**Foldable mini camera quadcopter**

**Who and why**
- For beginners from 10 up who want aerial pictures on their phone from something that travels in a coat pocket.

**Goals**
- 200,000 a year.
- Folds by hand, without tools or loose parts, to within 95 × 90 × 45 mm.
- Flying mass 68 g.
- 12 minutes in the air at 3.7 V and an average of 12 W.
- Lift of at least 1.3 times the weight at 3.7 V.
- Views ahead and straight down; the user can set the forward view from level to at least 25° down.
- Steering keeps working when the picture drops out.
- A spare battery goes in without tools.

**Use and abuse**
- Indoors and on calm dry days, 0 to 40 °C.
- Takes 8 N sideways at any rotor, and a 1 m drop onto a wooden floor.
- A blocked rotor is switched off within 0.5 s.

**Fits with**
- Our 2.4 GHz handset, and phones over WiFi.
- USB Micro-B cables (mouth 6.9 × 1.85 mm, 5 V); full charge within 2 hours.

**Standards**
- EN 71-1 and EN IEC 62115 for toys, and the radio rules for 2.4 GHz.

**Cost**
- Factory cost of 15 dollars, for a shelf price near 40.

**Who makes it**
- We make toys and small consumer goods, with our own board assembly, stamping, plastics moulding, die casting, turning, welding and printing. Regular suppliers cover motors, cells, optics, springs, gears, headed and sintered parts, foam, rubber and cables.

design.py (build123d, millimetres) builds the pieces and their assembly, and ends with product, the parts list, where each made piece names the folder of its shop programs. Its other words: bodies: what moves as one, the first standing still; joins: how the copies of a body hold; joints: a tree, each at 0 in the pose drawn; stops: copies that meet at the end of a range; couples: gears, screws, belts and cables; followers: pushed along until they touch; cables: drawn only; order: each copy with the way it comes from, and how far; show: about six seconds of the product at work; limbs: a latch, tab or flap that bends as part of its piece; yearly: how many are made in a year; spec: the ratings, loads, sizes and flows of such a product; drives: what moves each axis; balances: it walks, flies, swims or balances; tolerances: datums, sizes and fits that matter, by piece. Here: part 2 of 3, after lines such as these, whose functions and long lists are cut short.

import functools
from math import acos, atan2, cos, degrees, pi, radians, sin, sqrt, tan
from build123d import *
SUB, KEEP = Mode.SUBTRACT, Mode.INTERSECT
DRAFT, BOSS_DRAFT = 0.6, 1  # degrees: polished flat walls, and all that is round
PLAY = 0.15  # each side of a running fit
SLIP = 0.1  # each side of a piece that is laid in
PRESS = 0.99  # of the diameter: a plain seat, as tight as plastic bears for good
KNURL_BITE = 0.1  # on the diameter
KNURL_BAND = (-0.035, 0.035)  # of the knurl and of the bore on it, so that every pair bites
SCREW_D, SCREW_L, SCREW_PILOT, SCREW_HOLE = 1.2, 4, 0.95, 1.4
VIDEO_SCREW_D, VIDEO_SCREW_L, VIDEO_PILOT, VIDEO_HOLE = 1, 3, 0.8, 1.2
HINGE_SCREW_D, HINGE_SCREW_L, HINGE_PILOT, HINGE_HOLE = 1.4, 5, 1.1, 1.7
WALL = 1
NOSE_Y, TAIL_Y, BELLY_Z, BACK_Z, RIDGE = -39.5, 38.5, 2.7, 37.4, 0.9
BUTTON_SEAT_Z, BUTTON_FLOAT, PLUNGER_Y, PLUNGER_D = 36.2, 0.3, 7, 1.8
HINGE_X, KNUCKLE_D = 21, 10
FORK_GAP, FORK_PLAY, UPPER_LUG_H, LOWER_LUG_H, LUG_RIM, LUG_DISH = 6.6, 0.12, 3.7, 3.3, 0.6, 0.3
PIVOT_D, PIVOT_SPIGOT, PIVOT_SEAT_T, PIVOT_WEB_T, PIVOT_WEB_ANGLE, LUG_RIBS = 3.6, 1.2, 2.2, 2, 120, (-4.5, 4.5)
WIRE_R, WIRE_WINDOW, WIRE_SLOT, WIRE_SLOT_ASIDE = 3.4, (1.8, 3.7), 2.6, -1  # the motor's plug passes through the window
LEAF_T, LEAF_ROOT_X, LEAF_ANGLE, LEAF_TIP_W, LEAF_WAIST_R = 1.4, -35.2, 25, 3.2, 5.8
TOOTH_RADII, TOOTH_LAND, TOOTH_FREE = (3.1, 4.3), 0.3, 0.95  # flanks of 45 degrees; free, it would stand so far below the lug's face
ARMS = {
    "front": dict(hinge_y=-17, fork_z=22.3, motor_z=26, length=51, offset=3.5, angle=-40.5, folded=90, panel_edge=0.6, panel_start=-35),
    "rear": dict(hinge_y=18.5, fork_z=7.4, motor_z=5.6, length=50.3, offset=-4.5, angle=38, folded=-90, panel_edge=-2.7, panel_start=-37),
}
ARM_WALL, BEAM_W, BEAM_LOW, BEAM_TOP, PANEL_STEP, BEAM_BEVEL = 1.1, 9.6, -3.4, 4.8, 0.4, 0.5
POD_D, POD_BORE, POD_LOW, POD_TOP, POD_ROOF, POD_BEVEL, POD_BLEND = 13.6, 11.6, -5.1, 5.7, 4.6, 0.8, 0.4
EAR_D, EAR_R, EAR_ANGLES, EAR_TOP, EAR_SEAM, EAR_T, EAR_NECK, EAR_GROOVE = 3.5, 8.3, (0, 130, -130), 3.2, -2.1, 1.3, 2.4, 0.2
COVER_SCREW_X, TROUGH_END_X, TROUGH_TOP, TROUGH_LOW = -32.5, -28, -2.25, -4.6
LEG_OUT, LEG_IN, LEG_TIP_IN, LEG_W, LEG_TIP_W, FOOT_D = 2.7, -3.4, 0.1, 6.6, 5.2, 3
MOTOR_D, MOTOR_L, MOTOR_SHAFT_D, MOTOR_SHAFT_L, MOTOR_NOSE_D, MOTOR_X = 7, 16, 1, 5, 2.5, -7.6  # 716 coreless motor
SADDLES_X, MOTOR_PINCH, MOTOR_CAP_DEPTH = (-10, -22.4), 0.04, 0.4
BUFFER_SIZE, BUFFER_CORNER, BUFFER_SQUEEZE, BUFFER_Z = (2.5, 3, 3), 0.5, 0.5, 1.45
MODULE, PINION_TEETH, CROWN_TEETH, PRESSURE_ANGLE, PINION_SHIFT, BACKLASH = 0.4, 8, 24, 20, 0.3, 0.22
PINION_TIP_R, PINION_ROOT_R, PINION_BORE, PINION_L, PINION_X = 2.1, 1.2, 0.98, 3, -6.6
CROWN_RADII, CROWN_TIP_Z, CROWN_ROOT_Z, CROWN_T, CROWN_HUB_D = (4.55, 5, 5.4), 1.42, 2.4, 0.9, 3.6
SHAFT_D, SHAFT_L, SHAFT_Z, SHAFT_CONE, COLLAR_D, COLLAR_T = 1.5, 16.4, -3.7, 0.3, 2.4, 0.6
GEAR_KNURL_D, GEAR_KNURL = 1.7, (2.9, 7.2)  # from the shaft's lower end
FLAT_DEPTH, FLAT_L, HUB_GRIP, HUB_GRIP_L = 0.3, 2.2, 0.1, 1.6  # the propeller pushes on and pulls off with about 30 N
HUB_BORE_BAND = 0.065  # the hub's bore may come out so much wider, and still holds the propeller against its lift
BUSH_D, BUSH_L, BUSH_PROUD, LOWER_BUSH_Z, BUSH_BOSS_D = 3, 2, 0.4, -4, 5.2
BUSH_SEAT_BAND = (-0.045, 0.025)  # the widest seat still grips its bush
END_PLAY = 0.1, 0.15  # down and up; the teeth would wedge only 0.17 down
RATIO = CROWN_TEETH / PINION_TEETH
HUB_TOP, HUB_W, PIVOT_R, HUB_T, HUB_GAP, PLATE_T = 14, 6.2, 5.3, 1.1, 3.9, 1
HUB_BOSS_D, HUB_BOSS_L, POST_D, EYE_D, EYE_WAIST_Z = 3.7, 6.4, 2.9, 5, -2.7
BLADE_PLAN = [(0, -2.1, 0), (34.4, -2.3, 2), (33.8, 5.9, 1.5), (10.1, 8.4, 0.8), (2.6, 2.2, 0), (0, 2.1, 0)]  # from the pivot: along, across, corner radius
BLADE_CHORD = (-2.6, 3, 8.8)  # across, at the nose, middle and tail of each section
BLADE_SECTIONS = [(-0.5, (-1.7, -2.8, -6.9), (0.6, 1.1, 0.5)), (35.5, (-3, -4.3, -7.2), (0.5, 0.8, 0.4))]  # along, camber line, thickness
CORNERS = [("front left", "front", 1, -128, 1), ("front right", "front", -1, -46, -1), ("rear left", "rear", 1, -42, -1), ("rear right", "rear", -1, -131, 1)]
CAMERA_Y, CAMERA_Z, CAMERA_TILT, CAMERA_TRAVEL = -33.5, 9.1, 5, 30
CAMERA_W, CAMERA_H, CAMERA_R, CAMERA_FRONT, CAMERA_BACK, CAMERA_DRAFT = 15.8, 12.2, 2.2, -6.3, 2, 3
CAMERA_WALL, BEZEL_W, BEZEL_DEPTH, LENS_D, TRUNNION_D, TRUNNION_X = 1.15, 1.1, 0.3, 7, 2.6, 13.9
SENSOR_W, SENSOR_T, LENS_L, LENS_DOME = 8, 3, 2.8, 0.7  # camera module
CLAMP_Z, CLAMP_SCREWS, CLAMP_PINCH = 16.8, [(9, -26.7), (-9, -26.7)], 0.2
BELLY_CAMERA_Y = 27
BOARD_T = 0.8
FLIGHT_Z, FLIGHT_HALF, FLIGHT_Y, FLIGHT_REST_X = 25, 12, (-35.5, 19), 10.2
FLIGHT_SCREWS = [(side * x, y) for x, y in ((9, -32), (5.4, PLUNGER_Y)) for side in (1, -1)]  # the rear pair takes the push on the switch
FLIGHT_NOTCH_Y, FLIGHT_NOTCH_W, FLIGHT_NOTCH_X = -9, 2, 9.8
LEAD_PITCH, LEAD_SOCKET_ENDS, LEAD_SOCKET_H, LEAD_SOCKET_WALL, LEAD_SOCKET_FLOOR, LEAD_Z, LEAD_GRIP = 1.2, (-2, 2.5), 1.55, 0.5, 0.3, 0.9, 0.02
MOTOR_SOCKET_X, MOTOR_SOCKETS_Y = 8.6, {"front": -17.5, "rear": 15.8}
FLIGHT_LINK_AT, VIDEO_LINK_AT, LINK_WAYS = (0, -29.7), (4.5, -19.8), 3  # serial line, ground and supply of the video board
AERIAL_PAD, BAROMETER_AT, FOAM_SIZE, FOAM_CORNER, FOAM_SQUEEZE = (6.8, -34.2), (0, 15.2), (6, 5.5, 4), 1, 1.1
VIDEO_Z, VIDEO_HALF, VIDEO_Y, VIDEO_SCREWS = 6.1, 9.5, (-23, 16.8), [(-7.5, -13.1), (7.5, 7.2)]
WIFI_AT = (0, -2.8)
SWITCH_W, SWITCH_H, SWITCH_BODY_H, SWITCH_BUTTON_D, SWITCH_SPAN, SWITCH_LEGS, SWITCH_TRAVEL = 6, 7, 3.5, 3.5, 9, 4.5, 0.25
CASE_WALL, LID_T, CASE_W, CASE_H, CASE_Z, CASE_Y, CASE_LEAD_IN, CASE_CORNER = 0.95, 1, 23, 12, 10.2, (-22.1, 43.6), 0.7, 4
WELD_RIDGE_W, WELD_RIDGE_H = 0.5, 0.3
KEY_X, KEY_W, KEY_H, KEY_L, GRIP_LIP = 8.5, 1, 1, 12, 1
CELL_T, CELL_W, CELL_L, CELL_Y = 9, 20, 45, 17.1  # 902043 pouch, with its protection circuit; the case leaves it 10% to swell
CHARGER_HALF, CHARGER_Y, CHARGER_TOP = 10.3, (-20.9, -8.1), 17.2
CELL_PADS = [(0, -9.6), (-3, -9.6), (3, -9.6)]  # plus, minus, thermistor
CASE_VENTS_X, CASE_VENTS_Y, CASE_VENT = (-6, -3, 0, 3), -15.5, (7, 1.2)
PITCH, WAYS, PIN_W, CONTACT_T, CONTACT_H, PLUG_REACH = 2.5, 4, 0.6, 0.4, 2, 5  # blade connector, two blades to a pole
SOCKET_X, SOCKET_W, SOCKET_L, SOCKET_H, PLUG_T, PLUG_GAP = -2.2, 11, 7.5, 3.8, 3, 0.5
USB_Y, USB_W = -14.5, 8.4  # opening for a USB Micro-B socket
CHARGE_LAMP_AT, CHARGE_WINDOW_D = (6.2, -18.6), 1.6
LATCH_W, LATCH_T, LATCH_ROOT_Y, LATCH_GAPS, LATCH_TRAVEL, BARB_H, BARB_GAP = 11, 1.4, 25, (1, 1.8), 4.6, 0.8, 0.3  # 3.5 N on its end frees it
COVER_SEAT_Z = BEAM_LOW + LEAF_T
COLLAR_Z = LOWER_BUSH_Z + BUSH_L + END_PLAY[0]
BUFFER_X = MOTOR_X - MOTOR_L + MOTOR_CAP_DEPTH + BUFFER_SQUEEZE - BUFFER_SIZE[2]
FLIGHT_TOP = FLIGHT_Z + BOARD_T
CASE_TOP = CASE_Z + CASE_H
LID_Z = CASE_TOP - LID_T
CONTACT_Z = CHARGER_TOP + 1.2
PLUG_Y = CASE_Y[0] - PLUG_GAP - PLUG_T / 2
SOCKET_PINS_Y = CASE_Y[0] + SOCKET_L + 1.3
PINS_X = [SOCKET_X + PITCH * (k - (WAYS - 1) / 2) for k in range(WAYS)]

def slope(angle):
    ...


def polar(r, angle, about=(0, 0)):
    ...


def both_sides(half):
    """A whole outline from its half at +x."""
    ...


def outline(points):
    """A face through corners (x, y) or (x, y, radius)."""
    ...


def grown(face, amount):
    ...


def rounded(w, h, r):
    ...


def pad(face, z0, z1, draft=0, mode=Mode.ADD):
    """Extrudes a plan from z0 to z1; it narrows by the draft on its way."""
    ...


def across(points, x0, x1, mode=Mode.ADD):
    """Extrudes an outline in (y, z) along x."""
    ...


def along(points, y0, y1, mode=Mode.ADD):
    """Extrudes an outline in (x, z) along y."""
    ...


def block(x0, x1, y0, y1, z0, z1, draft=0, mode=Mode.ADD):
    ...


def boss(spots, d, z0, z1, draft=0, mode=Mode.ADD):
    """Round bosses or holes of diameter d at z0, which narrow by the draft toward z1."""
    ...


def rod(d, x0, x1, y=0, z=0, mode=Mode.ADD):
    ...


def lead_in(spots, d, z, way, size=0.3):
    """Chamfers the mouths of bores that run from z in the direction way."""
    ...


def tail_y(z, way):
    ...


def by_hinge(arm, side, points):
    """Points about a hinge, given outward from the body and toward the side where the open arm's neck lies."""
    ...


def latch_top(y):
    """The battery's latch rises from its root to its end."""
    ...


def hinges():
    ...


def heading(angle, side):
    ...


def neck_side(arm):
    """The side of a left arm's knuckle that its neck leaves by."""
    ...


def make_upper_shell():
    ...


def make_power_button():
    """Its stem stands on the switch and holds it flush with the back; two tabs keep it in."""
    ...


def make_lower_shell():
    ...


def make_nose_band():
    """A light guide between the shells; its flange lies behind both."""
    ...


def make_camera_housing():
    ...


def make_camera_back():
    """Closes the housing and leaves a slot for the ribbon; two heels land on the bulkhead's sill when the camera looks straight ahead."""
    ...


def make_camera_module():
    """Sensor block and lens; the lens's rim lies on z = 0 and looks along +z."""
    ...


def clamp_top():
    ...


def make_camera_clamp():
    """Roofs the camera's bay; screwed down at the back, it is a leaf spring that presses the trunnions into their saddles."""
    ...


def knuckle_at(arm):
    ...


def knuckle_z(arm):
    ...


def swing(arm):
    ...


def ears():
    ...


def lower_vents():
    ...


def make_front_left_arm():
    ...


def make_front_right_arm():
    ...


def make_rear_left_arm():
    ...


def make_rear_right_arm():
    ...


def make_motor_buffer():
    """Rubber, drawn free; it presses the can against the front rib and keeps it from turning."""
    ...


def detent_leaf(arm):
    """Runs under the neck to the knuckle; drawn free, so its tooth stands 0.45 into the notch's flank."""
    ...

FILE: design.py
@functools.cache
def left_cover(arm):
    """Closes the beam and the pod from below, cradles the motor and carries the lower bush and the hinge's detent."""
    half = BEAM_W / 2 - ARM_WALL - SLIP
    with BuildPart() as cover:
        across(both_sides([(half - 1.7, TROUGH_LOW), (half, BEAM_LOW), (half, TROUGH_TOP)]), TROUGH_END_X, -POD_D / 2 + 2)
        block(LEAF_ROOT_X, TROUGH_END_X, -half, half, BEAM_LOW, COVER_SEAT_Z)
        add(detent_leaf(arm))
        for x in SADDLES_X:
            block(x - 0.6, x + 0.6, 0.15 - half, half - 0.15, TROUGH_TOP, -1.7)
        block(-POD_D / 2, -POD_D / 2 + 2, -half, half, POD_LOW, BEAM_LOW)
        rod(MOTOR_D, TROUGH_END_X + 1, 0, z=MOTOR_PINCH, mode=SUB)
        add(lower_vents(), mode=SUB)
        boss([(0, 0)], POD_BORE - 2 * SLIP, POD_LOW, LOWER_BUSH_Z)
        boss([(0, 0)], BUSH_BOSS_D, LOWER_BUSH_Z, LOWER_BUSH_Z + BUSH_L - BUSH_PROUD, BOSS_DRAFT)
        for angle in EAR_ANGLES:  # ribs that carry a landing from the floor to the ears
            pad(Rot(0, 0, angle) * Pos(POD_D / 2 - 2.9, 0) * rounded(4, ARM_WALL, 0), LOWER_BUSH_Z, LOWER_BUSH_Z + BUSH_L - BUSH_PROUD - 0.1)
        boss([(0, 0)], BUSH_D * PRESS, LOWER_BUSH_Z, 0, mode=SUB)
        lead_in([(0, 0)], BUSH_D * PRESS, LOWER_BUSH_Z + BUSH_L - BUSH_PROUD, -1)
        for angle in EAR_ANGLES:
            pad(Rot(0, 0, angle) * Pos(POD_D / 2 - 0.7, 0) * rounded(1.3, EAR_NECK, 0), POD_LOW, EAR_SEAM)
            pad(Rot(0, 0, angle) * Pos(EAR_R - 1, 0) * rounded(2, EAR_NECK, 0), EAR_SEAM - EAR_T, EAR_SEAM)
        boss(ears(), EAR_D, EAR_SEAM - EAR_T, EAR_SEAM - EAR_GROOVE, BOSS_DRAFT)
        boss(ears(), EAR_D - 2 * (EAR_T - EAR_GROOVE) * slope(BOSS_DRAFT), EAR_SEAM - EAR_GROOVE, EAR_SEAM, 45)  # the seam shows as a groove
        boss([*ears(), (COVER_SCREW_X, 0)], SCREW_HOLE + 0.05, COVER_SEAT_Z, BEAM_LOW, BOSS_DRAFT, SUB)
        if arm == "front":  # a tapered channel, open toward the hinge
            foot = -ARMS["front"]["motor_z"]
            loft([Pos(0, 0, POD_LOW) * leg_section(LEG_IN, LEG_OUT, LEG_W, 1.6), Pos(0, 0, foot) * leg_section(LEG_TIP_IN, LEG_OUT - 0.25, LEG_TIP_W, 1.1, 0.5)], ruled=True)
        else:
            boss([(0, 0)], FOOT_D, POD_LOW, -ARMS["rear"]["motor_z"], 20)
    return cover.part


def leg_section(inner, outer, width, web, thinner=0):
    half, hollow = width / 2, LEG_TIP_W / 2 - ARM_WALL - 0.3 + thinner / 2
    return outline([(inner, -half), (outer, -half, 1), (outer, half, 1), (inner, half), (inner, hollow), (outer - web, hollow), (outer - web, -hollow), (inner, -hollow)])


def make_front_left_cover():
    return left_cover("front")


def make_front_right_cover():
    return mirror(left_cover("front"), Plane.XZ)


def make_rear_left_cover():
    return left_cover("rear")


def make_rear_right_cover():
    return mirror(left_cover("rear"), Plane.XZ)


# ---------------------------------------------------------------- drive

BASE_R = MODULE * PINION_TEETH / 2 * cos(radians(PRESSURE_ANGLE))


def involute(angle):
    return tan(angle) - angle


def pinion_half_tooth(r):
    """Half of the angle, in radians, that a tooth of the pinion takes at radius r."""
    at_pitch = (pi / 2 + 2 * PINION_SHIFT * slope(PRESSURE_ANGLE)) / PINION_TEETH
    return at_pitch + involute(radians(PRESSURE_ANGLE)) - involute(acos(min(BASE_R / r, 1)))


def make_pinion():
    """Stock brass pinion, module 0.4, 8 teeth; the motor's maker presses it on before the brush cap goes in."""
    radii = [BASE_R + (PINION_TIP_R - BASE_R) * k / 4 for k in range(5)]
    with BuildPart() as pinion:
        with BuildSketch():
            with BuildLine(mode=Mode.PRIVATE) as tooth:
                flanks = [Spline(*(polar(r, way * degrees(pinion_half_tooth(r))) for r in radii)) for way in (1, -1)]
                Line(flanks[0] @ 1, flanks[1] @ 1)
                Polyline(flanks[0] @ 0, *(polar(PINION_ROOT_R - 0.2, way * degrees(pinion_half_tooth(BASE_R))) for way in (1, -1)), flanks[1] @ 0)
            Circle(PINION_ROOT_R)
            with PolarLocations(0, PINION_TEETH):
                add(Face(tooth.wire()))
        extrude(amount=PINION_L, dir=(0, 0, 1))
        boss([(0, 0)], PINION_BORE, 0, PINION_L, mode=SUB)
        lead_in([(0, 0)], PINION_BORE, 0, 1, 0.2)
    return pinion.part


def crown_tooth(r):
    """The crown gear's tooth at radius r: the rack that meshes with the pinion at that speed."""
    rolling = r / RATIO
    flank = tan(acos(BASE_R / rolling))
    half = pi * r / CROWN_TEETH - rolling * pinion_half_tooth(rolling) - BACKLASH / 2
    return Plane.YZ.offset(r) * outline(both_sides([(max(half + (z - rolling) * flank, 0.06), z) for z in (CROWN_TIP_Z, CROWN_ROOT_Z + 0.05)]))


def make_crown_gear():
    """Module 0.4, 24 teeth that point down; it is pressed down to the shaft's collar, and its hub takes the thrust to the upper bush."""
    low, high = COLLAR_Z + COLLAR_T, POD_ROOF - BUSH_PROUD - END_PLAY[1]
    with BuildPart() as gear:
        boss([(0, 0)], 2 * CROWN_RADII[-1] + 0.08, CROWN_ROOT_Z, CROWN_ROOT_Z + CROWN_T, BOSS_DRAFT)
        boss([(0, 0)], CROWN_HUB_D, CROWN_ROOT_Z, low, BOSS_DRAFT)
        boss([(0, 0)], CROWN_HUB_D, CROWN_ROOT_Z + CROWN_T, high, BOSS_DRAFT)
        tooth = loft([crown_tooth(r) for r in CROWN_RADII], ruled=True, mode=Mode.PRIVATE)
        with PolarLocations(0, CROWN_TEETH, 180 / CROWN_TEETH):
            add(tooth)
        boss([(0, 0)], GEAR_KNURL_D - KNURL_BITE, low, high, mode=SUB)
        lead_in([(0, 0)], GEAR_KNURL_D - KNURL_BITE, low, 1, 0.2)
    return gear.part


def make_motor_can():
    with BuildPart() as can:
        boss([(0, 0)], MOTOR_D, -MOTOR_L, 0)
        fillet(can.edges().group_by(Axis.Z)[-1], 0.4)
        boss([(0, 0)], MOTOR_NOSE_D, 0, 0.5)
        boss([(0, 0)], MOTOR_D - 1, -MOTOR_L, MOTOR_CAP_DEPTH - MOTOR_L, mode=SUB)
        boss([(0, 0)], MOTOR_SHAFT_D + 0.06, 0.5, 2 - MOTOR_L, mode=SUB)
    return can.part


def make_motor_shaft():
    with BuildPart() as shaft:
        boss([(0, 0)], MOTOR_SHAFT_D, 3 - MOTOR_L, MOTOR_SHAFT_L)
        chamfer(shaft.edges().group_by(Axis.Z)[-1], 0.1)
    return shaft.part


def shaft_profile(journal_d=SHAFT_D):
    """Radius and height, from the lower end: journal, collar, knurl for the crown gear, and journal up to the hub."""
    r, collar, gear, under, (low, high) = journal_d / 2, COLLAR_D / 2, GEAR_KNURL_D / 2, COLLAR_Z - SHAFT_Z, GEAR_KNURL
    return [(0, 0), (r - 0.15, 0), (r, 0.2), (r, under), (collar, under), (collar, under + COLLAR_T), (gear, under + COLLAR_T), (gear, high), (r, high + SHAFT_CONE),
            (r, SHAFT_L - 0.2), (r - 0.15, SHAFT_L), (0, SHAFT_L)]


def make_rotor_shaft():
    """Its collar stands on the lower bush, and a flat drives the hub; the knurl is drawn as a plain round over its crests."""
    with BuildPart() as shaft:
        with BuildSketch(Plane.XZ):
            Polygon(*shaft_profile(), align=None)
        revolve(axis=Axis.Z)
        block(-SHAFT_D, SHAFT_D, SHAFT_D / 2 - FLAT_DEPTH, SHAFT_D, SHAFT_L - FLAT_L, SHAFT_L, mode=SUB)
    return shaft.part


def make_bush():
    with BuildPart() as bush:
        boss([(0, 0)], BUSH_D, 0, BUSH_L)
        chamfer(bush.edges().filter_by(GeomType.CIRCLE), 0.1)
        boss([(0, 0)], SHAFT_D + 0.03, 0, BUSH_L, mode=SUB)
    return bush.part


# ---------------------------------------------------------------- propellers

POSTS = [(PIVOT_R, 0), (-PIVOT_R, 0)]
PLATE_Z = -HUB_T - HUB_GAP
HUB_FLOOR_Z = SHAFT_Z + SHAFT_L - HUB_TOP


def make_propeller_hub():
    """It pushes onto the shaft's flat until the shaft's end meets the floor of its bore, and pulls off by hand to change a blade."""
    with BuildPart() as hub:
        with BuildSketch(Plane.XY.offset(-HUB_T)):
            SlotCenterToCenter(2 * PIVOT_R, HUB_W)
        extrude(amount=HUB_T, taper=BOSS_DRAFT)
        fillet(hub.faces().sort_by(Axis.Z)[-1].edges(), 0.4)
        boss([(0, 0)], HUB_BOSS_D, -HUB_T, -HUB_BOSS_L, BOSS_DRAFT)
        boss(POSTS, POST_D, -HUB_T, PLATE_Z, BOSS_DRAFT)
        boss(POSTS, SCREW_PILOT, PLATE_Z, -HUB_T, mode=SUB)
        with BuildSketch(Plane.XY.offset(HUB_FLOOR_Z)):
            Circle((SHAFT_D - HUB_GRIP) / 2)
            split(bisect_by=Plane.XZ.offset(FLAT_DEPTH - SHAFT_D / 2))
        extrude(amount=-HUB_GRIP_L, mode=SUB)
        boss([(0, 0)], SHAFT_D + 0.02, HUB_FLOOR_Z - HUB_GRIP_L, -HUB_BOSS_L, mode=SUB)
        lead_in([(0, 0)], SHAFT_D + 0.02, -HUB_BOSS_L, 1)
    return hub.part


def make_hub_plate():
    with BuildPart() as plate:
        with BuildSketch(Plane.XY.offset(PLATE_Z - PLATE_T)):
            SlotCenterToCenter(2 * PIVOT_R, HUB_W - 0.2)
        extrude(amount=PLATE_T, taper=BOSS_DRAFT)
        boss([(0, 0)], HUB_BOSS_D + SLIP, PLATE_Z, PLATE_Z - PLATE_T, BOSS_DRAFT, SUB)
        boss(POSTS, SCREW_HOLE + 0.05, PLATE_Z, PLATE_Z - PLATE_T, BOSS_DRAFT, SUB)
    return plate.part


def blade_line(section, rise):
    """The camber line of a section (rise 0), its back (0.5) or its face (-0.5)."""
    x, heights, thickness = section
    return [(x, y, z + rise * t) for y, z, t in zip(BLADE_CHORD, heights, thickness)]


def blade_section(section):
    back, face = blade_line(section, 0.5), blade_line(section, -0.5)
    return Face(Wire([Edge.make_three_point_arc(*back), Edge.make_line(back[2], face[2]), Edge.make_three_point_arc(*face[::-1]), Edge.make_line(face[0], back[0])]))


@functools.cache
def make_clockwise_blade():
    """A cambered, twisted blade on an eye; it leads with -y."""
    with BuildPart() as blade:
        loft([blade_section(section) for section in BLADE_SECTIONS], ruled=True)
        pad(BLADE_PLAN, -8, 0, BOSS_DRAFT, KEEP)
        for end in (-HUB_T - SLIP, PLATE_Z + SLIP):
            boss([(0, 0)], EYE_D, EYE_WAIST_Z, end, BOSS_DRAFT)
        boss([(0, 0)], POST_D + PLAY, -HUB_T, PLATE_Z - 1, BOSS_DRAFT, SUB)
    return blade.part


def make_anticlockwise_blade():
    return mirror(make_clockwise_blade(), Plane.XZ)


# ---------------------------------------------------------------- battery

def case_plan(inset=0):
    """Lead-ins at the nose; the tail stands out of the body, to be gripped."""
    half, (nose, tail) = CASE_W / 2, CASE_Y
    return grown(outline(both_sides([(half - CASE_LEAD_IN, nose), (half, nose + CASE_LEAD_IN), (half, tail - CASE_CORNER), (half - CASE_CORNER, tail)])), -inset)


@functools.cache
def case_room():
    with BuildPart() as inside:
        pad(case_plan(CASE_WALL), LID_Z, CASE_Z + CASE_WALL, DRAFT)
    return inside.part


@functools.cache
def case_openings():
    """Notches in the rim for the socket and the charging plug."""
    inner, board_z = CASE_W / 2 - CASE_WALL, CHARGER_TOP - BOARD_T
    with BuildPart() as notches:
        half = SOCKET_W / 2 + SLIP
        along([(SOCKET_X - half, CHARGER_TOP - SLIP), (SOCKET_X + half, CHARGER_TOP - SLIP), (SOCKET_X + half + 0.2, CASE_TOP), (SOCKET_X - half - 0.2, CASE_TOP)], CASE_Y[0] - 1, CASE_Y[0] + CASE_WALL + 0.2)
        across([(USB_Y - USB_W / 2, board_z), (USB_Y + USB_W / 2, board_z), (USB_Y + USB_W / 2 + 0.25, CASE_TOP), (USB_Y - USB_W / 2 - 0.25, CASE_TOP)], inner - 0.2, CASE_W)
    return notches.part


def make_battery_case():
    inner, board_z, (nose, tail) = CASE_W / 2 - CASE_WALL, CHARGER_TOP - BOARD_T, CASE_Y
    with BuildPart() as case:
        # the ridge on the rim starts the ultrasonic weld; it is drawn as moulded, before it melts into the lid
        flank = degrees(atan2(WELD_RIDGE_W / 2 - 0.03, WELD_RIDGE_H))
        pad(case_plan((CASE_WALL - WELD_RIDGE_W) / 2), LID_Z, LID_Z + WELD_RIDGE_H, flank)
        pad(case_plan((CASE_WALL + WELD_RIDGE_W) / 2), LID_Z, LID_Z + WELD_RIDGE_H, -flank, SUB)
        pad(case_plan(), LID_Z, CASE_Z, DRAFT)
        add(case_room(), mode=SUB)
        across([(nose, CASE_Z), (nose + CASE_LEAD_IN, CASE_Z), (nose, CASE_Z + CASE_LEAD_IN)], -CASE_W, CASE_W, SUB)
        # under it, a key at the nose and a lip for the finger at the tail
        block(KEY_X - KEY_W / 2, KEY_X + KEY_W / 2, nose + CASE_LEAD_IN, nose + KEY_L, CASE_Z, CASE_Z - KEY_H, BOSS_DRAFT)
        block(-LATCH_W / 2, LATCH_W / 2, tail - 0.3 - GRIP_LIP, tail - 0.3, CASE_Z, CASE_Z - GRIP_LIP, BOSS_DRAFT)
        # ledges for the board, and a partition that keeps its heat from the cell
        leads = [x for x, _ in CELL_PADS]
        for side, gap in ((1, max(leads) + 1), (-1, min(leads) - 1)):
            for y in (CHARGER_Y[0] + 1, CHARGER_Y[1] - 1):
                block(side * (inner - 1.2), side * (inner + 0.3), y - 0.6, y + 0.6, CASE_Z + 0.5, board_z, DRAFT)
            block(gap, side * (inner + 0.3), CHARGER_Y[1] + SLIP, CHARGER_Y[1] + SLIP + CASE_WALL + 0.15, CASE_Z + 0.5, LID_Z - 2, DRAFT)
        add(case_openings(), mode=SUB)
        boss([CHARGE_LAMP_AT], CHARGE_WINDOW_D, CASE_Z, CASE_Z + CASE_WALL, BOSS_DRAFT, SUB)
        with BuildSketch(Plane.XY.offset(CASE_Z)):  # vents under the charger
            with Locations(*((x, CASE_VENTS_Y) for x in CASE_VENTS_X)):
                SlotOverall(*CASE_VENT, rotation=90)
        extrude(amount=CASE_WALL, mode=SUB)
    return case.part


def make_battery_lid():
    """Closed over the cell and welded to the case; the latch stands above it, and hooks behind the body's tail wall."""
    inner, (nose, tail), root = CASE_W / 2 - CASE_WALL, CASE_Y, LATCH_ROOT_Y
    barb_y, barb_z = tail_y(latch_top(TAIL_Y), 1) - WALL - BARB_GAP, latch_top(TAIL_Y) + BARB_H
    with BuildPart() as lid:
        pad(case_plan(), LID_Z, CASE_TOP)
        across([(nose, CASE_TOP), (nose + CASE_LEAD_IN, CASE_TOP), (nose, CASE_TOP - 0.5)], -CASE_W, CASE_W, SUB)
        for side in (1, -1):
            for y in (CHARGER_Y[1] + 4, tail - 10):  # tongues that locate it in the case
                block(side * (inner - 1), side * (inner - 0.05), y, y + 4, LID_Z, LID_Z - 0.8)
            for y in (CHARGER_Y[0] + 0.9, CHARGER_Y[1] - 0.9):  # posts that hold the board on its ledges
                block(side * (inner - 1.4), side * (inner - 0.2), y - 0.6, y + 0.6, LID_Z, CHARGER_TOP + 0.05, DRAFT)
        # latch: root, ramp and barb, two ribs and a lip for the thumb
        ribs = [(y + dy, latch_top(y) + dz) for y in (tail - 4, tail - 2.6) for dy, dz in ((0, 0), (0.3, 0.3), (0.6, 0.3), (0.9, 0.04))]
        across([(root - LATCH_T - 0.6, CASE_TOP), (root - LATCH_T, latch_top(root - LATCH_T)), (barb_y - 2.6, latch_top(barb_y - 2.6)), (barb_y - 0.5, barb_z), (barb_y, barb_z), (barb_y, latch_top(barb_y)),
                *ribs, (tail - 1.2, latch_top(tail - 1.2)), (tail - 1, latch_top(tail) + GRIP_LIP), (tail, latch_top(tail) + GRIP_LIP), (tail, latch_top(tail) - LATCH_T),
                (root, latch_top(root) - LATCH_T, 0.4), (root, CASE_TOP)], -LATCH_W / 2, LATCH_W / 2)
    return lid.part


def make_cell():
    with BuildPart() as cell:
        block(-CELL_W / 2, CELL_W / 2, -CELL_L / 2, CELL_L / 2, 0, CELL_T)
        fillet(cell.edges().filter_by(Axis.Y), 0.3 * CELL_T)
    return cell.part


def make_battery_socket():
    """Right-angle blade socket, on the battery board; its slots have lead-ins and are open at the top."""
    nose, top = CASE_Y[0], CHARGER_TOP + SOCKET_H
    with BuildPart() as socket:
        block(SOCKET_X - SOCKET_W / 2, SOCKET_X + SOCKET_W / 2, nose, nose + SOCKET_L, CHARGER_TOP, top)
        for x in PINS_X:
            slot = both_sides([(CONTACT_T / 2 + 0.6, 0), (CONTACT_T / 2, 1), (CONTACT_T / 2, PLUG_REACH + 1)])
            pad([(x + dx, nose + dy) for dx, dy in slot], CONTACT_Z - 0.6, top, mode=SUB)
            block(x - PIN_W / 2, x + PIN_W / 2, nose + SOCKET_L, SOCKET_PINS_Y + PIN_W / 2, CONTACT_Z, CONTACT_Z + PIN_W)
            block(x - PIN_W / 2, x + PIN_W / 2, SOCKET_PINS_Y - PIN_W / 2, SOCKET_PINS_Y + PIN_W / 2, CHARGER_TOP - 2, CONTACT_Z)
    return socket.part


def make_battery_plug():
    """Right-angle blade header under the flight board; the battery slides onto it."""
    with BuildPart() as plug:
        block(SOCKET_X - SOCKET_W / 2, SOCKET_X + SOCKET_W / 2, PLUG_Y - PLUG_T / 2, PLUG_Y + PLUG_T / 2, FLIGHT_Z, CONTACT_Z - 0.3)
        for x in PINS_X:
            block(x - CONTACT_T / 2, x + CONTACT_T / 2, PLUG_Y, CASE_Y[0] + PLUG_REACH, CONTACT_Z, CONTACT_Z + CONTACT_H)
            block(x - PIN_W / 2, x + PIN_W / 2, PLUG_Y - PIN_W / 2, PLUG_Y + PIN_W / 2, FLIGHT_Z, FLIGHT_TOP + 1.2)
    return plug.part


# ---------------------------------------------------------------- boards

BOARD_HOLE, PIN_HOLE, LEAD_HOLE = 1.5, 1, 0.7


def flight_outline():
    notch = [(FLIGHT_HALF, FLIGHT_NOTCH_Y - FLIGHT_NOTCH_W / 2, 0), (FLIGHT_NOTCH_X, FLIGHT_NOTCH_Y - FLIGHT_NOTCH_W / 2, 0.6), (FLIGHT_NOTCH_X, FLIGHT_NOTCH_Y + FLIGHT_NOTCH_W / 2, 0.6), (FLIGHT_HALF, FLIGHT_NOTCH_Y + FLIGHT_NOTCH_W / 2, 0)]
    return outline(both_sides([(FLIGHT_HALF, FLIGHT_Y[0], 2), *notch, (FLIGHT_HALF, FLIGHT_Y[1], 2)]))


def video_outline():
    return outline(both_sides([(VIDEO_HALF, y, 1) for y in VIDEO_Y]))


def charger_outline():
    return outline(both_sides([(CHARGER_HALF, y, 0.6) for y in CHARGER_Y]))


def lead_socket_half(ways):
    return LEAD_PITCH * (ways - 1) / 2 + 1.5


def lead_plug_plan(ways):
    """The leads leave along +x; one cut corner keys it."""
    (back, front), half = LEAD_SOCKET_ENDS, lead_socket_half(ways) - LEAD_SOCKET_WALL
    back, shoulder, neck = back + LEAD_SOCKET_WALL, front - LEAD_SOCKET_WALL, half - LEAD_SOCKET_WALL
    return [(back, -half), (shoulder, -half), (shoulder, -neck), (front, -neck), (front, neck), (shoulder, neck), (shoulder, half), (back + 0.6, half), (back, half - 0.6)]


def make_lead_socket(ways):
    with BuildPart() as socket:
        block(*LEAD_SOCKET_ENDS, -lead_socket_half(ways), lead_socket_half(ways), 0, LEAD_SOCKET_H)
        pad(grown(outline(lead_plug_plan(ways)), -LEAD_GRIP), LEAD_SOCKET_FLOOR, LEAD_SOCKET_H, mode=SUB)
        block(0, LEAD_SOCKET_ENDS[1], *(way * (lead_socket_half(ways) - 2 * LEAD_SOCKET_WALL) for way in (-1, 1)), LEAD_SOCKET_FLOOR, LEAD_SOCKET_H, mode=SUB)
    return socket.part


def make_lead_plug(ways):
    with BuildPart() as plug:
        pad(lead_plug_plan(ways), LEAD_SOCKET_FLOOR, LEAD_SOCKET_H)
        chamfer(plug.faces().sort_by(Axis.Z)[0].edges(), 0.15)
    return plug.part


def make_flight_board():
    with BuildPart() as board:
        pad(flight_outline(), 0, BOARD_T)
        boss(FLIGHT_SCREWS, BOARD_HOLE, 0, BOARD_T, mode=SUB)
        boss([(x, PLUG_Y) for x in PINS_X], PIN_HOLE, 0, BOARD_T, mode=SUB)
        boss([AERIAL_PAD], LEAD_HOLE, 0, BOARD_T, mode=SUB)
    return board.part


def make_video_board():
    with BuildPart() as board:
        pad(video_outline(), 0, BOARD_T)
        boss(VIDEO_SCREWS, VIDEO_HOLE, 0, BOARD_T, mode=SUB)
    return board.part


def make_battery_board():
    with BuildPart() as board:
        pad(charger_outline(), 0, BOARD_T)
        boss([*((x, SOCKET_PINS_Y) for x in PINS_X), *CELL_PADS], PIN_HOLE, 0, BOARD_T, mode=SUB)
    return board.part


def make_barometer_foam():
    """Open-cell foam, drawn free, that keeps draughts and light off the barometer; its adhesive faces up, and its bare side lies on the port."""
    with BuildPart() as foam:
        with BuildSketch():
            RectangleRounded(*FOAM_SIZE[:2], FOAM_CORNER)
        extrude(amount=FOAM_SIZE[2])
    return foam.part


def make_switch_body():
    side = SWITCH_W / 2
    with BuildPart() as body:
        block(-side, side, -side, side, 0, SWITCH_BODY_H)
        boss([(0, 0)], SWITCH_BUTTON_D + 0.2, SWITCH_BODY_H, SWITCH_BODY_H - 1.3, mode=SUB)
        for y in (-SWITCH_LEGS / 2, SWITCH_LEGS / 2):
            block(-SWITCH_SPAN / 2, SWITCH_SPAN / 2, y - 0.35, y + 0.35, 0, 0.3)
    return body.part


def make_switch_button():
    with BuildPart() as button:
        boss([(0, 0)], SWITCH_BUTTON_D, SWITCH_BODY_H - 0.8, SWITCH_H)
        chamfer(button.faces().sort_by(Axis.Z)[-1].edges(), 0.15)
    return button.part


def make_screw(d, length):
    """Pan head with a cross recess; it bears on z = 0."""
    with BuildPart() as screw:
        with BuildSketch(Plane.XZ):
            Polygon((0, -length), (0.1 * d, -length), (d / 2, 0.8 * d - length), (d / 2, 0), (0.95 * d, 0), (0.95 * d, 0.48 * d), (0.65 * d, 0.83 * d), (0, 0.83 * d), align=None)
        revolve(axis=Axis.Z)
        with BuildSketch(Plane.XY.offset(0.83 * d)):
            Rectangle(d, 0.22 * d)
            Rectangle(0.22 * d, d)
        extrude(amount=-0.5 * d, mode=SUB)
    return screw.part


# ---------------------------------------------------------------- assembly

def arm_frame(arm, side):
    a = ARMS[arm]
    return Location((side * HINGE_X, a["hinge_y"], a["motor_z"]), (0, 0, heading(a["angle"], side))) * Pos(a["length"], -side * a["offset"], 0)


PODS = [arm_frame(arm, side) for _, arm, side, _, _ in CORNERS]
HUBS = [Location(pod.position + (0, 0, HUB_TOP), (0, 0, corner[3])) for pod, corner in zip(PODS, CORNERS)]
BLADES = [[hub * Rot(0, 0, turn) * Pos(PIVOT_R, 0, 0) for turn in (0, 180)] for hub in HUBS]
CAMERA = Location((0, CAMERA_Y, CAMERA_Z), (CAMERA_TILT, 0, 0))
UPWARD, OUTWARD = Rot(180, 0, 0), Rot(0, 90, 0)
SWITCH_AT = Location((0, PLUNGER_Y, FLIGHT_TOP), (0, 0, 90))
MOTOR_SOCKETS = [Location((side * MOTOR_SOCKET_X, MOTOR_SOCKETS_Y[arm], FLIGHT_Z), (0, 0, heading(0, side))) * UPWARD for arm, side, _ in hinges()]
LINK_SOCKETS = [Location((*at, z), (0, 0, -90)) * UPWARD for at, z in ((FLIGHT_LINK_AT, FLIGHT_Z), (VIDEO_LINK_AT, VIDEO_Z))]
COVER_SCREWS = [*((*ear, EAR_SEAM - EAR_T) for ear in ears()), (COVER_SCREW_X, 0, BEAM_LOW)]

if __name__ == "__main__":
    bush, buffer = make_bush(), make_motor_buffer()
    motor_socket, motor_plug, link_socket, link_plug = make_lead_socket(2), make_lead_plug(2), make_lead_socket(LINK_WAYS), make_lead_plug(LINK_WAYS)
    can, motor_shaft, pinion, crown, shaft = make_motor_can(), make_motor_shaft(), make_pinion(), make_crown_gear(), make_rotor_shaft()
    hub, plate, blade_cw, blade_ccw, module = make_propeller_hub(), make_hub_plate(), make_clockwise_blade(), make_anticlockwise_blade(), make_camera_module()
    screw, video_screw, hinge_screw = make_screw(SCREW_D, SCREW_L), make_screw(VIDEO_SCREW_D, VIDEO_SCREW_L), make_screw(HINGE_SCREW_D, HINGE_SCREW_L)
    assembly = Compound(children=[
        Location() * make_upper_shell(),  # Upper shell-1
        Location() * make_lower_shell(),  # Lower shell-1
        Location() * make_nose_band(),  # Nose band-1
        Location() * make_power_button(),  # Power button-1
        Location() * make_camera_clamp(),  # Camera clamp-1
        CAMERA * make_camera_housing(),  # Camera housing-1

        CAMERA * make_camera_back(),  # Camera back-1
        CAMERA * Location((0, CAMERA_FRONT + BEZEL_DEPTH, 0), (90, 0, 0)) * module,  # Camera module-1
        Pos(0, BELLY_CAMERA_Y, BELLY_Z + LENS_DOME) * UPWARD * module,  # Camera module-2
        PODS[0] * make_front_left_arm(),  # Front left arm-1
        PODS[1] * make_front_right_arm(),  # Front right arm-1
        PODS[2] * make_rear_left_arm(),  # Rear left arm-1
        PODS[3] * make_rear_right_arm(),  # Rear right arm-1
        PODS[0] * make_front_left_cover(),  # Front left motor cover-1
        PODS[1] * make_front_right_cover(),  # Front right motor cover-1
        PODS[2] * make_rear_left_cover(),  # Rear left motor cover-1
        PODS[3] * make_rear_right_cover(),  # Rear right motor cover-1
        *[pod * Pos(BUFFER_X, 0, BUFFER_Z) * OUTWARD * buffer for pod in PODS],  # Motor buffer
        *[pod * Pos(MOTOR_X, 0, 0) * OUTWARD * can for pod in PODS],  # Motor can
        *[pod * Pos(MOTOR_X, 0, 0) * OUTWARD * motor_shaft for pod in PODS],  # Motor shaft
        *[pod * Pos(PINION_X, 0, 0) * OUTWARD * pinion for pod in PODS],  # Pinion
        *[pod * crown for pod in PODS],  # Crown gear
        *[place * Pos(0, 0, SHAFT_Z - HUB_TOP) * shaft for place in HUBS],  # Rotor shaft
        *[pod * Pos(0, 0, z) * bush for z in (POD_ROOF - BUSH_PROUD, LOWER_BUSH_Z) for pod in PODS],  # Bush
        *[place * hub for place in HUBS],  # Propeller hub
        *[place * plate for place in HUBS],  # Hub plate
        *[place * blade_cw for pair, corner in zip(BLADES, CORNERS) if corner[4] > 0 for place in pair],  # Clockwise blade
        *[place * blade_ccw for pair, corner in zip(BLADES, CORNERS) if corner[4] < 0 for place in pair],  # Anticlockwise blade
        Pos(0, 0, FLIGHT_Z) * make_flight_board(),  # Flight board-1
        SWITCH_AT * make_switch_body(),  # Switch body-1
        SWITCH_AT * make_switch_button(),  # Switch button-1
        Pos(*BAROMETER_AT, FLIGHT_TOP) * make_barometer_foam(),  # Barometer foam-1
        Location() * make_battery_plug(),  # Battery plug-1
        *[place * motor_socket for place in MOTOR_SOCKETS],  # Motor socket
        *[place * motor_plug for place in MOTOR_SOCKETS],  # Motor plug
        *[place * link_socket for place in LINK_SOCKETS],  # Link socket
        *[place * link_plug for place in LINK_SOCKETS],  # Link plug
        Pos(0, 0, VIDEO_Z) * make_video_board(),  # Video board-1
        Location() * make_battery_case(),  # Battery case-1
        Location() * make_battery_lid(),  # Battery lid-1
        Pos(0, CELL_Y, CASE_Z + CASE_WALL) * make_cell(),  # Cell-1
        Pos(0, 0, CHARGER_TOP - BOARD_T) * make_battery_board(),  # Battery board-1
        Location() * make_battery_socket(),  # Battery socket-1
        *[Pos(*at, ARMS[arm]["fork_z"] - PIVOT_SEAT_T) * UPWARD * hinge_screw for arm, _, at in hinges()],  # Hinge screw
        *[pod * Pos(*spot) * UPWARD * screw for pod in PODS for spot in COVER_SCREWS],  # Cover screw
        *[place * Pos(*post, PLATE_Z - PLATE_T) * UPWARD * screw for place in HUBS for post in POSTS],  # Blade screw
        *[Pos(*spot, FLIGHT_Z) * UPWARD * screw for spot in FLIGHT_SCREWS],  # Flight board screw
        *[Pos(*spot, VIDEO_Z + BOARD_T) * video_screw for spot in VIDEO_SCREWS],  # Video board screw
        *[Pos(*spot, clamp_top()) * screw for spot in CLAMP_SCREWS],  # Clamp screw
    ])


# ---------------------------------------------------------------- product

UP, DOWN = [0, 0, 1], [0, 0, -1]
BLADE_SWING, BLADE_STOPS = 90, (-132, 120)  # as folded, and where a clockwise blade meets the hub
BATTERY_TRAVEL = 62
LEAD_D, CELL_LEAD_D = 0.55, 1.3  # 30 and 24 AWG
LINK_LOOP, LINK_LOOP_Z = [(5, -36.4), (10, -35.8), (12.6, -33), (11.8, -30), (8.5, -28.8)], 21.4  # the link's slack, above the camera clamp
MOTOR_RPM = 33500  # at full throttle, with its propeller


def point(place, x=0, y=0, z=0):
    return [round(v, 3) for v in (place * Pos(x, y, z)).position]


def direction(place, x, y, z):
    return [round(b - a, 4) for a, b in zip(place.position, (place * Pos(x, y, z)).position)]


def numbered(piece, first, count):
    return [f"{piece}-{first + k}" for k in range(count)]


def put(copies, way=None, travel=None):
    return {"put": copies if isinstance(copies, list) else [copies], **({"from": way, "travel": travel} if way else {})}


def folded_propeller(k):
    """The hub across the beam, and both blades laid along it."""
    name, arm, side, hub_angle, _ = CORNERS[k]
    off_beam = (hub_angle - heading(ARMS[arm]["angle"], side) + 180) % 360 - 180
    way = 1 if off_beam > 0 else -1
    return {f"{name} rotor": round(way * 90 - off_beam, 1), f"{name} blade 1": way * BLADE_SWING, f"{name} blade 2": -way * BLADE_SWING}


def lead_end(socket, ways, k, out=0):
    """Where lead k leaves its plug, or so far beyond."""
    return point(socket, LEAD_SOCKET_ENDS[1] + out, LEAD_PITCH * (k - (ways - 1) / 2), LEAD_Z)


def motor_lead(k, pole):
    """From the motor's end cap along the beam, up through the knuckle, round the pivot over the knuckle's closed top, and through a loop of slack to its plug."""
    name, arm, side, _, _ = CORNERS[k]
    a, pod, (low, high), (x, y), way = ARMS[arm], PODS[k], knuckle_z(arm), knuckle_at(arm), neck_side(arm)
    apart, cap = (1, -1)[pole], MOTOR_X - MOTOR_L
    slot = pod * Location((x, side * y, 0), (0, 0, side * way * LEAF_ANGLE))
    neck = (x + 12.5, apart * 0.8 - side * y * 0.1, 0.4 if arm == "front" else 1.5)
    in_arm = [point(pod, *p) for p in [(cap + MOTOR_CAP_DEPTH, apart * 1.6, -0.8), (cap - 3.2, apart * 1.9, -0.8), (COVER_SCREW_X + 3, apart * 2.2, -0.6), (COVER_SCREW_X - 2.5, apart * 2.1, 0), neck]]
    in_arm += [point(slot, r, apart * 0.35, z) for r, z in [(7.5, low + 3.4), (5, low + 3.8), (WIRE_R + 0.4, low + 4.6), (WIRE_R, high - 0.5), (WIRE_R - 0.1, high + 0.4)]]
    z = a["fork_z"] + FORK_GAP + 1.1 + 0.6 * pole
    in_lug = [[*p, z] for p in by_hinge(arm, side, [*(polar(WIRE_R - 0.2, angle) for angle in (0, -45, -90, -135)), (-4, WIRE_SLOT_ASIDE - 0.2), (-5.6, WIRE_SLOT_ASIDE)])]
    end, y = lead_end(MOTOR_SOCKETS[k], 2, pole), in_lug[-1][1]
    if arm == "front":
        loop = [(13.6, y, z + 0.5), (10.5, y, z + 2.4), (7.5, end[1], z + 1), (8.5, end[1], FLIGHT_TOP + 2.6), (12, end[1], FLIGHT_TOP + 2), (13.5, end[1], FLIGHT_TOP)]
    else:
        out = 13.2 + 0.6 * pole
        loop = [(out + 0.4, y, z + 0.4), (out, y + 0.6, z + 2.8), (out, y + 3, FLIGHT_TOP + 1), (out, y + 1, FLIGHT_TOP + 4), (out, end[1], FLIGHT_TOP + 2.4), (13.5, end[1], FLIGHT_TOP)]
    colours = ("red", "blue") if CORNERS[k][4] > 0 else ("white", "black")
    in_body = [*in_lug, *([side * u, v, w] for u, v, w in loop), lead_end(MOTOR_SOCKETS[k], 2, pole, 1.6), end]
    return {"d": LEAD_D, "finish": f"{colours[pole]} pvc", "through": [*([f"{name} arm", p] for p in in_arm), *(["body", p] for p in in_body)]}


def link_lead(k):
    """A loop above the camera clamp lets the lower shell lie beside the upper; then down in front of the battery, and aft under the video board."""
    start, end = (lead_end(socket, LINK_WAYS, k) for socket in LINK_SOCKETS)
    x, down = start[0], VIDEO_LINK_AT[0] + 0.7 + (end[0] - VIDEO_LINK_AT[0]) / 2
    z = LINK_LOOP_Z - 0.6 * k
    way = [start, [x, -33.6, 23.9], [x + 0.8, -35.6, z + 1], *([*p, z] for p in LINK_LOOP), [down + 0.4, -27.6, z - 0.4], [down, -25.3, 17.8], [down, -25.2, 12], [down, -25.2, 7.2], [end[0], -23.8, end[2] + 0.2], end]
    return {"d": LEAD_D, "finish": ("white", "black", "red")[k] + " pvc", "through": [["body", p] for p in way]}


def cell_lead(k):
    (x, y), end, top = CELL_PADS[k], CELL_Y - CELL_L / 2, CHARGER_TOP - BOARD_T
    way = [[x, *polar(end - y, angle, (end, top))] for angle in (-90, -120, -150, -180)]
    return {"d": (CELL_LEAD_D, CELL_LEAD_D, LEAD_D)[k], "finish": ("red", "black", "white")[k] + " silicone", "through": [["battery", p] for p in way]}


RIBBON_Z, BELLY_RIBBON_Z, RIBBON_SOCKETS_Y = VIDEO_Z + BOARD_T + 0.8, VIDEO_Z - 0.8, (VIDEO_Y[0] + 1, VIDEO_Y[1] - 1)
AERIAL_SOCKET = (WIFI_AT[0] - 6.1, WIFI_AT[1] - 4.5, VIDEO_Z + BOARD_T + 2.8)

bodies = {"body": [], "camera": ["Camera housing-1", "Camera back-1", "Camera module-1"], "button": ["Power button-1"], "switch": ["Switch button-1"],
          "battery": ["Battery case-1", "Battery lid-1", "Cell-1", "Battery board-1", "Battery socket-1"]}
joins = [["Camera back-1", "Camera housing-1", "glue"], ["Camera module-1", "Camera housing-1", "glue"], ["Camera module-2", "Lower shell-1", "glue"],
         ["Switch body-1", "Flight board-1", "solder"], ["Battery plug-1", "Flight board-1", "solder"], ["Battery socket-1", "Battery board-1", "solder"],
         ["Link socket-1", "Flight board-1", "solder"], ["Link socket-2", "Video board-1", "solder"], ["Link plug-1", "Link socket-1", "press"], ["Link plug-2", "Link socket-2", "press"],
         ["Barometer foam-1", "Upper shell-1", "glue"],  # self-adhesive
         ["Cell-1", "Battery case-1", "glue"],  # double-sided tape
         ["Battery lid-1", "Battery case-1", "weld"]]  # ultrasonic
joints, stops, couples, drives, followers, leaves, arm_steps, propeller_steps = [], [], [], [], [], [], [], []

for k, (name, arm, side, _, hand) in enumerate(CORNERS):
    n, pod, a = k + 1, PODS[k], ARMS[arm]
    beam, cover = f"{name.capitalize()} arm-1", f"{name.capitalize()} motor cover-1"
    blades = numbered("Clockwise blade" if hand > 0 else "Anticlockwise blade", 1 + 2 * (k // 2), 2)
    cover_screws, blade_screws = numbered("Cover screw", 4 * k + 1, 4), numbered("Blade screw", 2 * k + 1, 2)
    bodies[f"{name} arm"] = [beam, cover, f"Motor can-{n}", f"Motor buffer-{n}", f"Bush-{n}", f"Bush-{n + 4}", *cover_screws]
    bodies[f"{name} motor"] = [f"Motor shaft-{n}", f"Pinion-{n}"]
    bodies[f"{name} rotor"] = [f"Rotor shaft-{n}", f"Crown gear-{n}", f"Propeller hub-{n}", f"Hub plate-{n}", *blade_screws]
    joins += [[f"Bush-{n}", beam, "press"], [f"Bush-{n + 4}", cover, "press"], [f"Pinion-{n}", f"Motor shaft-{n}", "press"], [f"Crown gear-{n}", f"Rotor shaft-{n}", "press"],
              [f"Motor socket-{n}", "Flight board-1", "solder"], [f"Motor plug-{n}", f"Motor socket-{n}", "press"],
              [f"Propeller hub-{n}", f"Rotor shaft-{n}", "press"], [f"Motor buffer-{n}", beam, "glue"]]  # the buffer is self-adhesive
    # the rear arm folds first, so that the front leg can pass over its place
    first = {**folded_propeller(k + 2), f"{CORNERS[k + 2][0]} fold": swing("rear")} if arm == "front" else {}
    joints += [{"name": f"{name} fold", "type": "hinge", "on": "body", "moves": f"{name} arm", "at": [side * HINGE_X, a["hinge_y"], a["fork_z"] + FORK_GAP / 2],
                "axis": UP if side * a["folded"] > 0 else DOWN, "range": [0, swing(arm)], "after": {**first, **folded_propeller(k)}, "holds_by": [cover, "Lower shell-1"]},
               {"name": f"{name} rotor", "type": "hinge", "on": f"{name} arm", "moves": f"{name} rotor", "at": point(pod), "axis": UP},
               {"name": f"{name} motor", "type": "hinge", "on": f"{name} arm", "moves": f"{name} motor", "at": point(pod, MOTOR_X), "axis": direction(pod, 1, 0, 0)}]
    for j, blade in enumerate(blades):
        bodies[f"{name} blade {j + 1}"] = [blade]
        joints.append({"name": f"{name} blade {j + 1}", "type": "hinge", "on": f"{name} rotor", "moves": f"{name} blade {j + 1}", "at": point(BLADES[k][j], z=-HUB_T - HUB_GAP / 2), "axis": UP,
                       "range": sorted(hand * end for end in BLADE_STOPS), "holds_by": "load"})
        stops += [{"joint": f"{name} blade {j + 1}", "at": hand * end, "between": [blade, f"Propeller hub-{n}"]} for end in BLADE_STOPS]
    stops += [{"joint": f"{name} fold", "at": end, "between": [beam, "Upper shell-1"]} for end in (0, swing(arm))]
    lift = degrees(atan2(TOOTH_FREE + SLIP, a["length"] + LEAF_ROOT_X - TOOTH_RADII[1]))
    leaves.append({"name": f"{name} detent", "of": cover, "box": [[-a["length"], -BEAM_W / 2, POD_LOW], [LEAF_ROOT_X - 0.01, BEAM_W / 2, BEAM_TOP]],
                   "at": point(pod, LEAF_ROOT_X, 0, BEAM_LOW + LEAF_T / 2), "axis": direction(pod, 0, 1, 0), "range": [0, round(lift, 1)]})
    followers.append({"joint": f"{name} detent", "between": [f"{name} detent", "Lower shell-1"], "toward": -1})
    couples.append({"follows": f"{name} motor", "drive": f"{name} rotor", "ratio": RATIO, "between": [f"Pinion-{n}", f"Crown gear-{n}"]})
    # the motor gives 0.78 mN m at its rated 1.3 A, and 1.08 mN m at the controller's limit of 1.8 A; the gears pass 90% of it
    drives.append({"joint": f"{name} rotor", "by": [f"Motor can-{n}", f"Motor shaft-{n}"], "rated": 0.0021, "peak": 0.0029, "speed": MOTOR_RPM * 6 / RATIO})
    arm_steps += [{"group": f"{name} gear", "steps": [put(f"Rotor shaft-{n}"), put(f"Crown gear-{n}", UP, 16)]},
                  {"group": f"{name} cover", "steps": [put(cover), put(f"Bush-{n + 4}", UP, 6)]},
                  {"group": f"{name} limb", "steps": [put(beam), put(f"Bush-{n}", DOWN, 14), put(f"Motor buffer-{n}", DOWN, 10), put(f"@{name} gear", DOWN, 20), put([f"Motor can-{n}", f"Motor shaft-{n}", f"Pinion-{n}"], DOWN, 12), put(f"@{name} cover", DOWN, 8), put(cover_screws, DOWN, 8)]}]
    propeller_steps += [{"group": f"{name} propeller", "steps": [put(f"Propeller hub-{n}"), put(blades, DOWN, 8), put(f"Hub plate-{n}", DOWN, 5), put(blade_screws, DOWN, 6)]}, put(f"@{name} propeller", UP, 10)]

joints += [{"name": "camera tilt", "type": "hinge", "on": "body", "moves": "camera", "at": point(CAMERA), "axis": [1, 0, 0], "range": [-CAMERA_TILT, CAMERA_TRAVEL - CAMERA_TILT], "holds_by": ["Camera clamp-1", "Camera housing-1"]},
           {"name": "battery slide", "type": "slide", "on": "body", "moves": "battery", "at": [0, CELL_Y, CASE_Z + CASE_H / 2], "axis": [0, 1, 0], "range": [0, BATTERY_TRAVEL], "comes_out": True,
            "after": {"battery latch": LATCH_TRAVEL}, "holds_by": ["Battery lid-1", "Upper shell-1"]},
           {"name": "power button", "type": "slide", "on": "body", "moves": "button", "at": [0, PLUNGER_Y, BACK_Z], "axis": DOWN, "range": [-BUTTON_FLOAT, SWITCH_TRAVEL], "holds_by": "hand"},  # the switch's dome lifts it again
           {"name": "switch", "type": "slide", "on": "body", "moves": "switch", "at": [0, PLUNGER_Y, FLIGHT_TOP + SWITCH_H], "axis": DOWN, "range": [0, SWITCH_TRAVEL]}]
stops += [{"joint": "camera tilt", "at": -CAMERA_TILT, "between": ["Camera back-1", "Lower shell-1"]},
          {"joint": "camera tilt", "at": CAMERA_TRAVEL - CAMERA_TILT, "between": ["Camera housing-1", "Lower shell-1"]},
          {"joint": "power button", "at": -BUTTON_FLOAT, "between": ["Power button-1", "Upper shell-1"]},
          {"joint": "battery slide", "at": 0, "between": ["Battery case-1", "Lower shell-1"]}]


def moulded(folder, material="ABS", finish="#2e2e30 plastic", **more):
    return {"folder": folder, "material": material, "finish": finish, **more}


def tapping(d, length):
    return {"bought": f"TAPPING {d}x{length}", "finish": "blackened steel"}


def banded(z, d, band):
    """A round on the piece's own axis that is held to a band."""
    return {"features": [{"at": [0, 0, round(z, 2)], "d": round(d, 2), "size": list(band)}]}


def lead_connector(kind, grams):
    return {"bought": f"Molex Pico-EZmate {kind}, 1.2 pitch, 2.5 A", "material": "LCP and phosphor bronze", "finish": "ivory plastic", "grams": grams}


MOTOR = ("coreless motor 7 x 16, shaft 1, 3.7 V, 55000 rpm, 1.3 A, 0.8 ohm, with fitted brass pinion (module 0.4, 8 teeth, 3 long) and 100 mm leads of 30 AWG; "
         "half clockwise (red and blue), half anticlockwise (white and black)")
SWITCH = "tactile switch 6 x 6 x 7, surface mount, 1.6 N"
ALL_FOLDED = {joint: value for k in range(4) for joint, value in folded_propeller(k).items()}


def spin(turns):
    return {f"{name} rotor": -hand * 360 * turns for name, _, _, _, hand in CORNERS}


def folds(arm, part):
    return {f"{name} fold": part * swing(arm) for name, which, _, _, _ in CORNERS if which == arm}


product = {
    "name": "Folding mini camera quadcopter",
    "yearly": 200000,
    "pieces": {
        "Upper shell": moulded("upper_shell"),
        "Lower shell": moulded("lower_shell"),
        "Nose band": moulded("nose_band", "PC", "white plastic"),
        "Power button": moulded("power_button"),
        "Camera clamp": moulded("camera_clamp", "acetal (POM)", flexible=True),
        "Camera housing": moulded("camera_housing"),
        "Camera back": moulded("camera_back"),
        "Front left arm": moulded("front_left_arm"),
        "Front right arm": moulded("front_right_arm"),
        "Rear left arm": moulded("rear_left_arm"),
        "Rear right arm": moulded("rear_right_arm"),
        "Front left motor cover": moulded("front_left_cover"),
        "Front right motor cover": moulded("front_right_cover"),
        "Rear left motor cover": moulded("rear_left_cover"),
        "Rear right motor cover": moulded("rear_right_cover"),
        "Crown gear": moulded("crown_gear", "acetal (POM)", "black plastic"),
        "Propeller hub": moulded("propeller_hub", "PA6", "#48484a plastic"),
        "Hub plate": moulded("hub_plate", finish="#48484a plastic"),
        "Clockwise blade": moulded("clockwise_blade", "PP", "#58585a plastic"),
        "Anticlockwise blade": moulded("anticlockwise_blade", "PP", "#58585a plastic"),
        "Battery case": moulded("battery_case"),
        "Battery lid": moulded("battery_lid"),
        "Rotor shaft": {"folder": "rotor_shaft", "material": "stainless steel 420", "finish": "steel"},
        "Motor buffer": {"folder": "motor_buffer", "material": "rubber", "finish": "black rubber"},
        "Barometer foam": {"folder": "barometer_foam", "material": "foam", "finish": "dark grey foam"},
        "Flight board": {"folder": "flight_board", "material": "FR4", "finish": "green"},
        "Video board": {"folder": "video_board", "material": "FR4", "finish": "green"},
        "Battery board": {"folder": "battery_board", "material": "FR4", "finish": "green"},
        "Motor can": {"bought": MOTOR, "material": "steel, nickel plated", "finish": "nickel", "grams": 2.7},
        "Motor shaft": {"bought": MOTOR, "material": "stainless steel", "finish": "steel", "grams": 0.15},
        "Pinion": {"bought": MOTOR, "material": "brass", "finish": "brass", "grams": 0.2},
        "Bush": {"bought": "sintered bronze bush 1.5 x 3 x 2", "material": "sintered bronze", "finish": "bronze", "grams": 0.07},
        "Camera module": {"bought": "camera module OV2640, 8 x 8, 2 megapixels with JPEG coder, with lens and 24-way ribbon", "material": "plastic and glass", "finish": "black glass", "grams": 0.5},
        "Cell": {"bought": "lithium polymer pouch cell 902043, 3.7 V, 0.65 Ah, 15 C, with 8 A protection circuit, 10k thermistor and three leads", "material": "foil pouch, lithium polymer", "finish": "silver foil", "grams": 15.5},
        "Battery socket": {"bought": "blade battery socket 1 x 4, 2.5 pitch, right-angle, 5 A a blade", "material": "PBT and brass", "finish": "black plastic", "grams": 0.45},
        "Battery plug": {"bought": "blade battery header 1 x 4, 2.5 pitch, right-angle, 5 A a blade", "material": "PBT and brass", "finish": "black plastic", "grams": 0.45},
        "Motor socket": lead_connector("socket 78171-0002, 2-way", 0.03),
        "Motor plug": lead_connector("plug 78172-0002, 2-way, crimped on the motor's leads", 0.02),
        "Link socket": lead_connector("socket 78171-0003, 3-way", 0.04),
        "Link plug": lead_connector("plug 78172-0003, 3-way, crimped on the link leads", 0.03),
        "Switch body": {"bought": SWITCH, "material": "pa6", "finish": "black plastic", "grams": 0.25},
        "Switch button": {"bought": SWITCH, "material": "pom", "finish": "grey plastic", "grams": 0.06},
        "Hinge screw": tapping(HINGE_SCREW_D, HINGE_SCREW_L),
        "Cover screw": tapping(SCREW_D, SCREW_L),
        "Blade screw": tapping(SCREW_D, SCREW_L),
        "Flight board screw": tapping(SCREW_D, SCREW_L),
        "Video board screw": tapping(VIDEO_SCREW_D, VIDEO_SCREW_L),
        "Clamp screw": tapping(SCREW_D, SCREW_L),
    },
    "bodies": bodies,
    "joins": joins,
    "joints": joints,
    "stops": stops,
    "couples": couples,
    "drives": drives,
    "limbs": [*leaves, {"name": "battery latch", "of": "Battery lid-1", "box": [[-LATCH_W / 2 - 0.2, LATCH_ROOT_Y + 0.5, CASE_TOP + 0.5], [LATCH_W / 2 + 0.2, CASE_Y[1] + 1, CASE_TOP + 6]],
                        "at": [0, LATCH_ROOT_Y, latch_top(LATCH_ROOT_Y) - LATCH_T / 2], "axis": [-1, 0, 0], "range": [0, LATCH_TRAVEL]}],
    "followers": [*followers, {"joint": "switch", "between": ["Switch button-1", "Power button-1"], "toward": -1}],
    "balances": True,
    "tolerances": {
        "Propeller hub": banded(HUB_FLOOR_Z - HUB_GRIP_L / 2, SHAFT_D - HUB_GRIP, (0, HUB_BORE_BAND)),
        "Crown gear": banded(CROWN_TIP_Z, GEAR_KNURL_D - KNURL_BITE, KNURL_BAND),
        "Rotor shaft": banded(sum(GEAR_KNURL) / 2, GEAR_KNURL_D, KNURL_BAND),
        **{f"{name.capitalize()} {piece}": banded(seat_z + (BUSH_L - BUSH_PROUD) / 2, BUSH_D * PRESS, BUSH_SEAT_BAND)
           for name, *_ in CORNERS for piece, seat_z in (("arm", POD_ROOF), ("motor cover", LOWER_BUSH_Z))},
    },
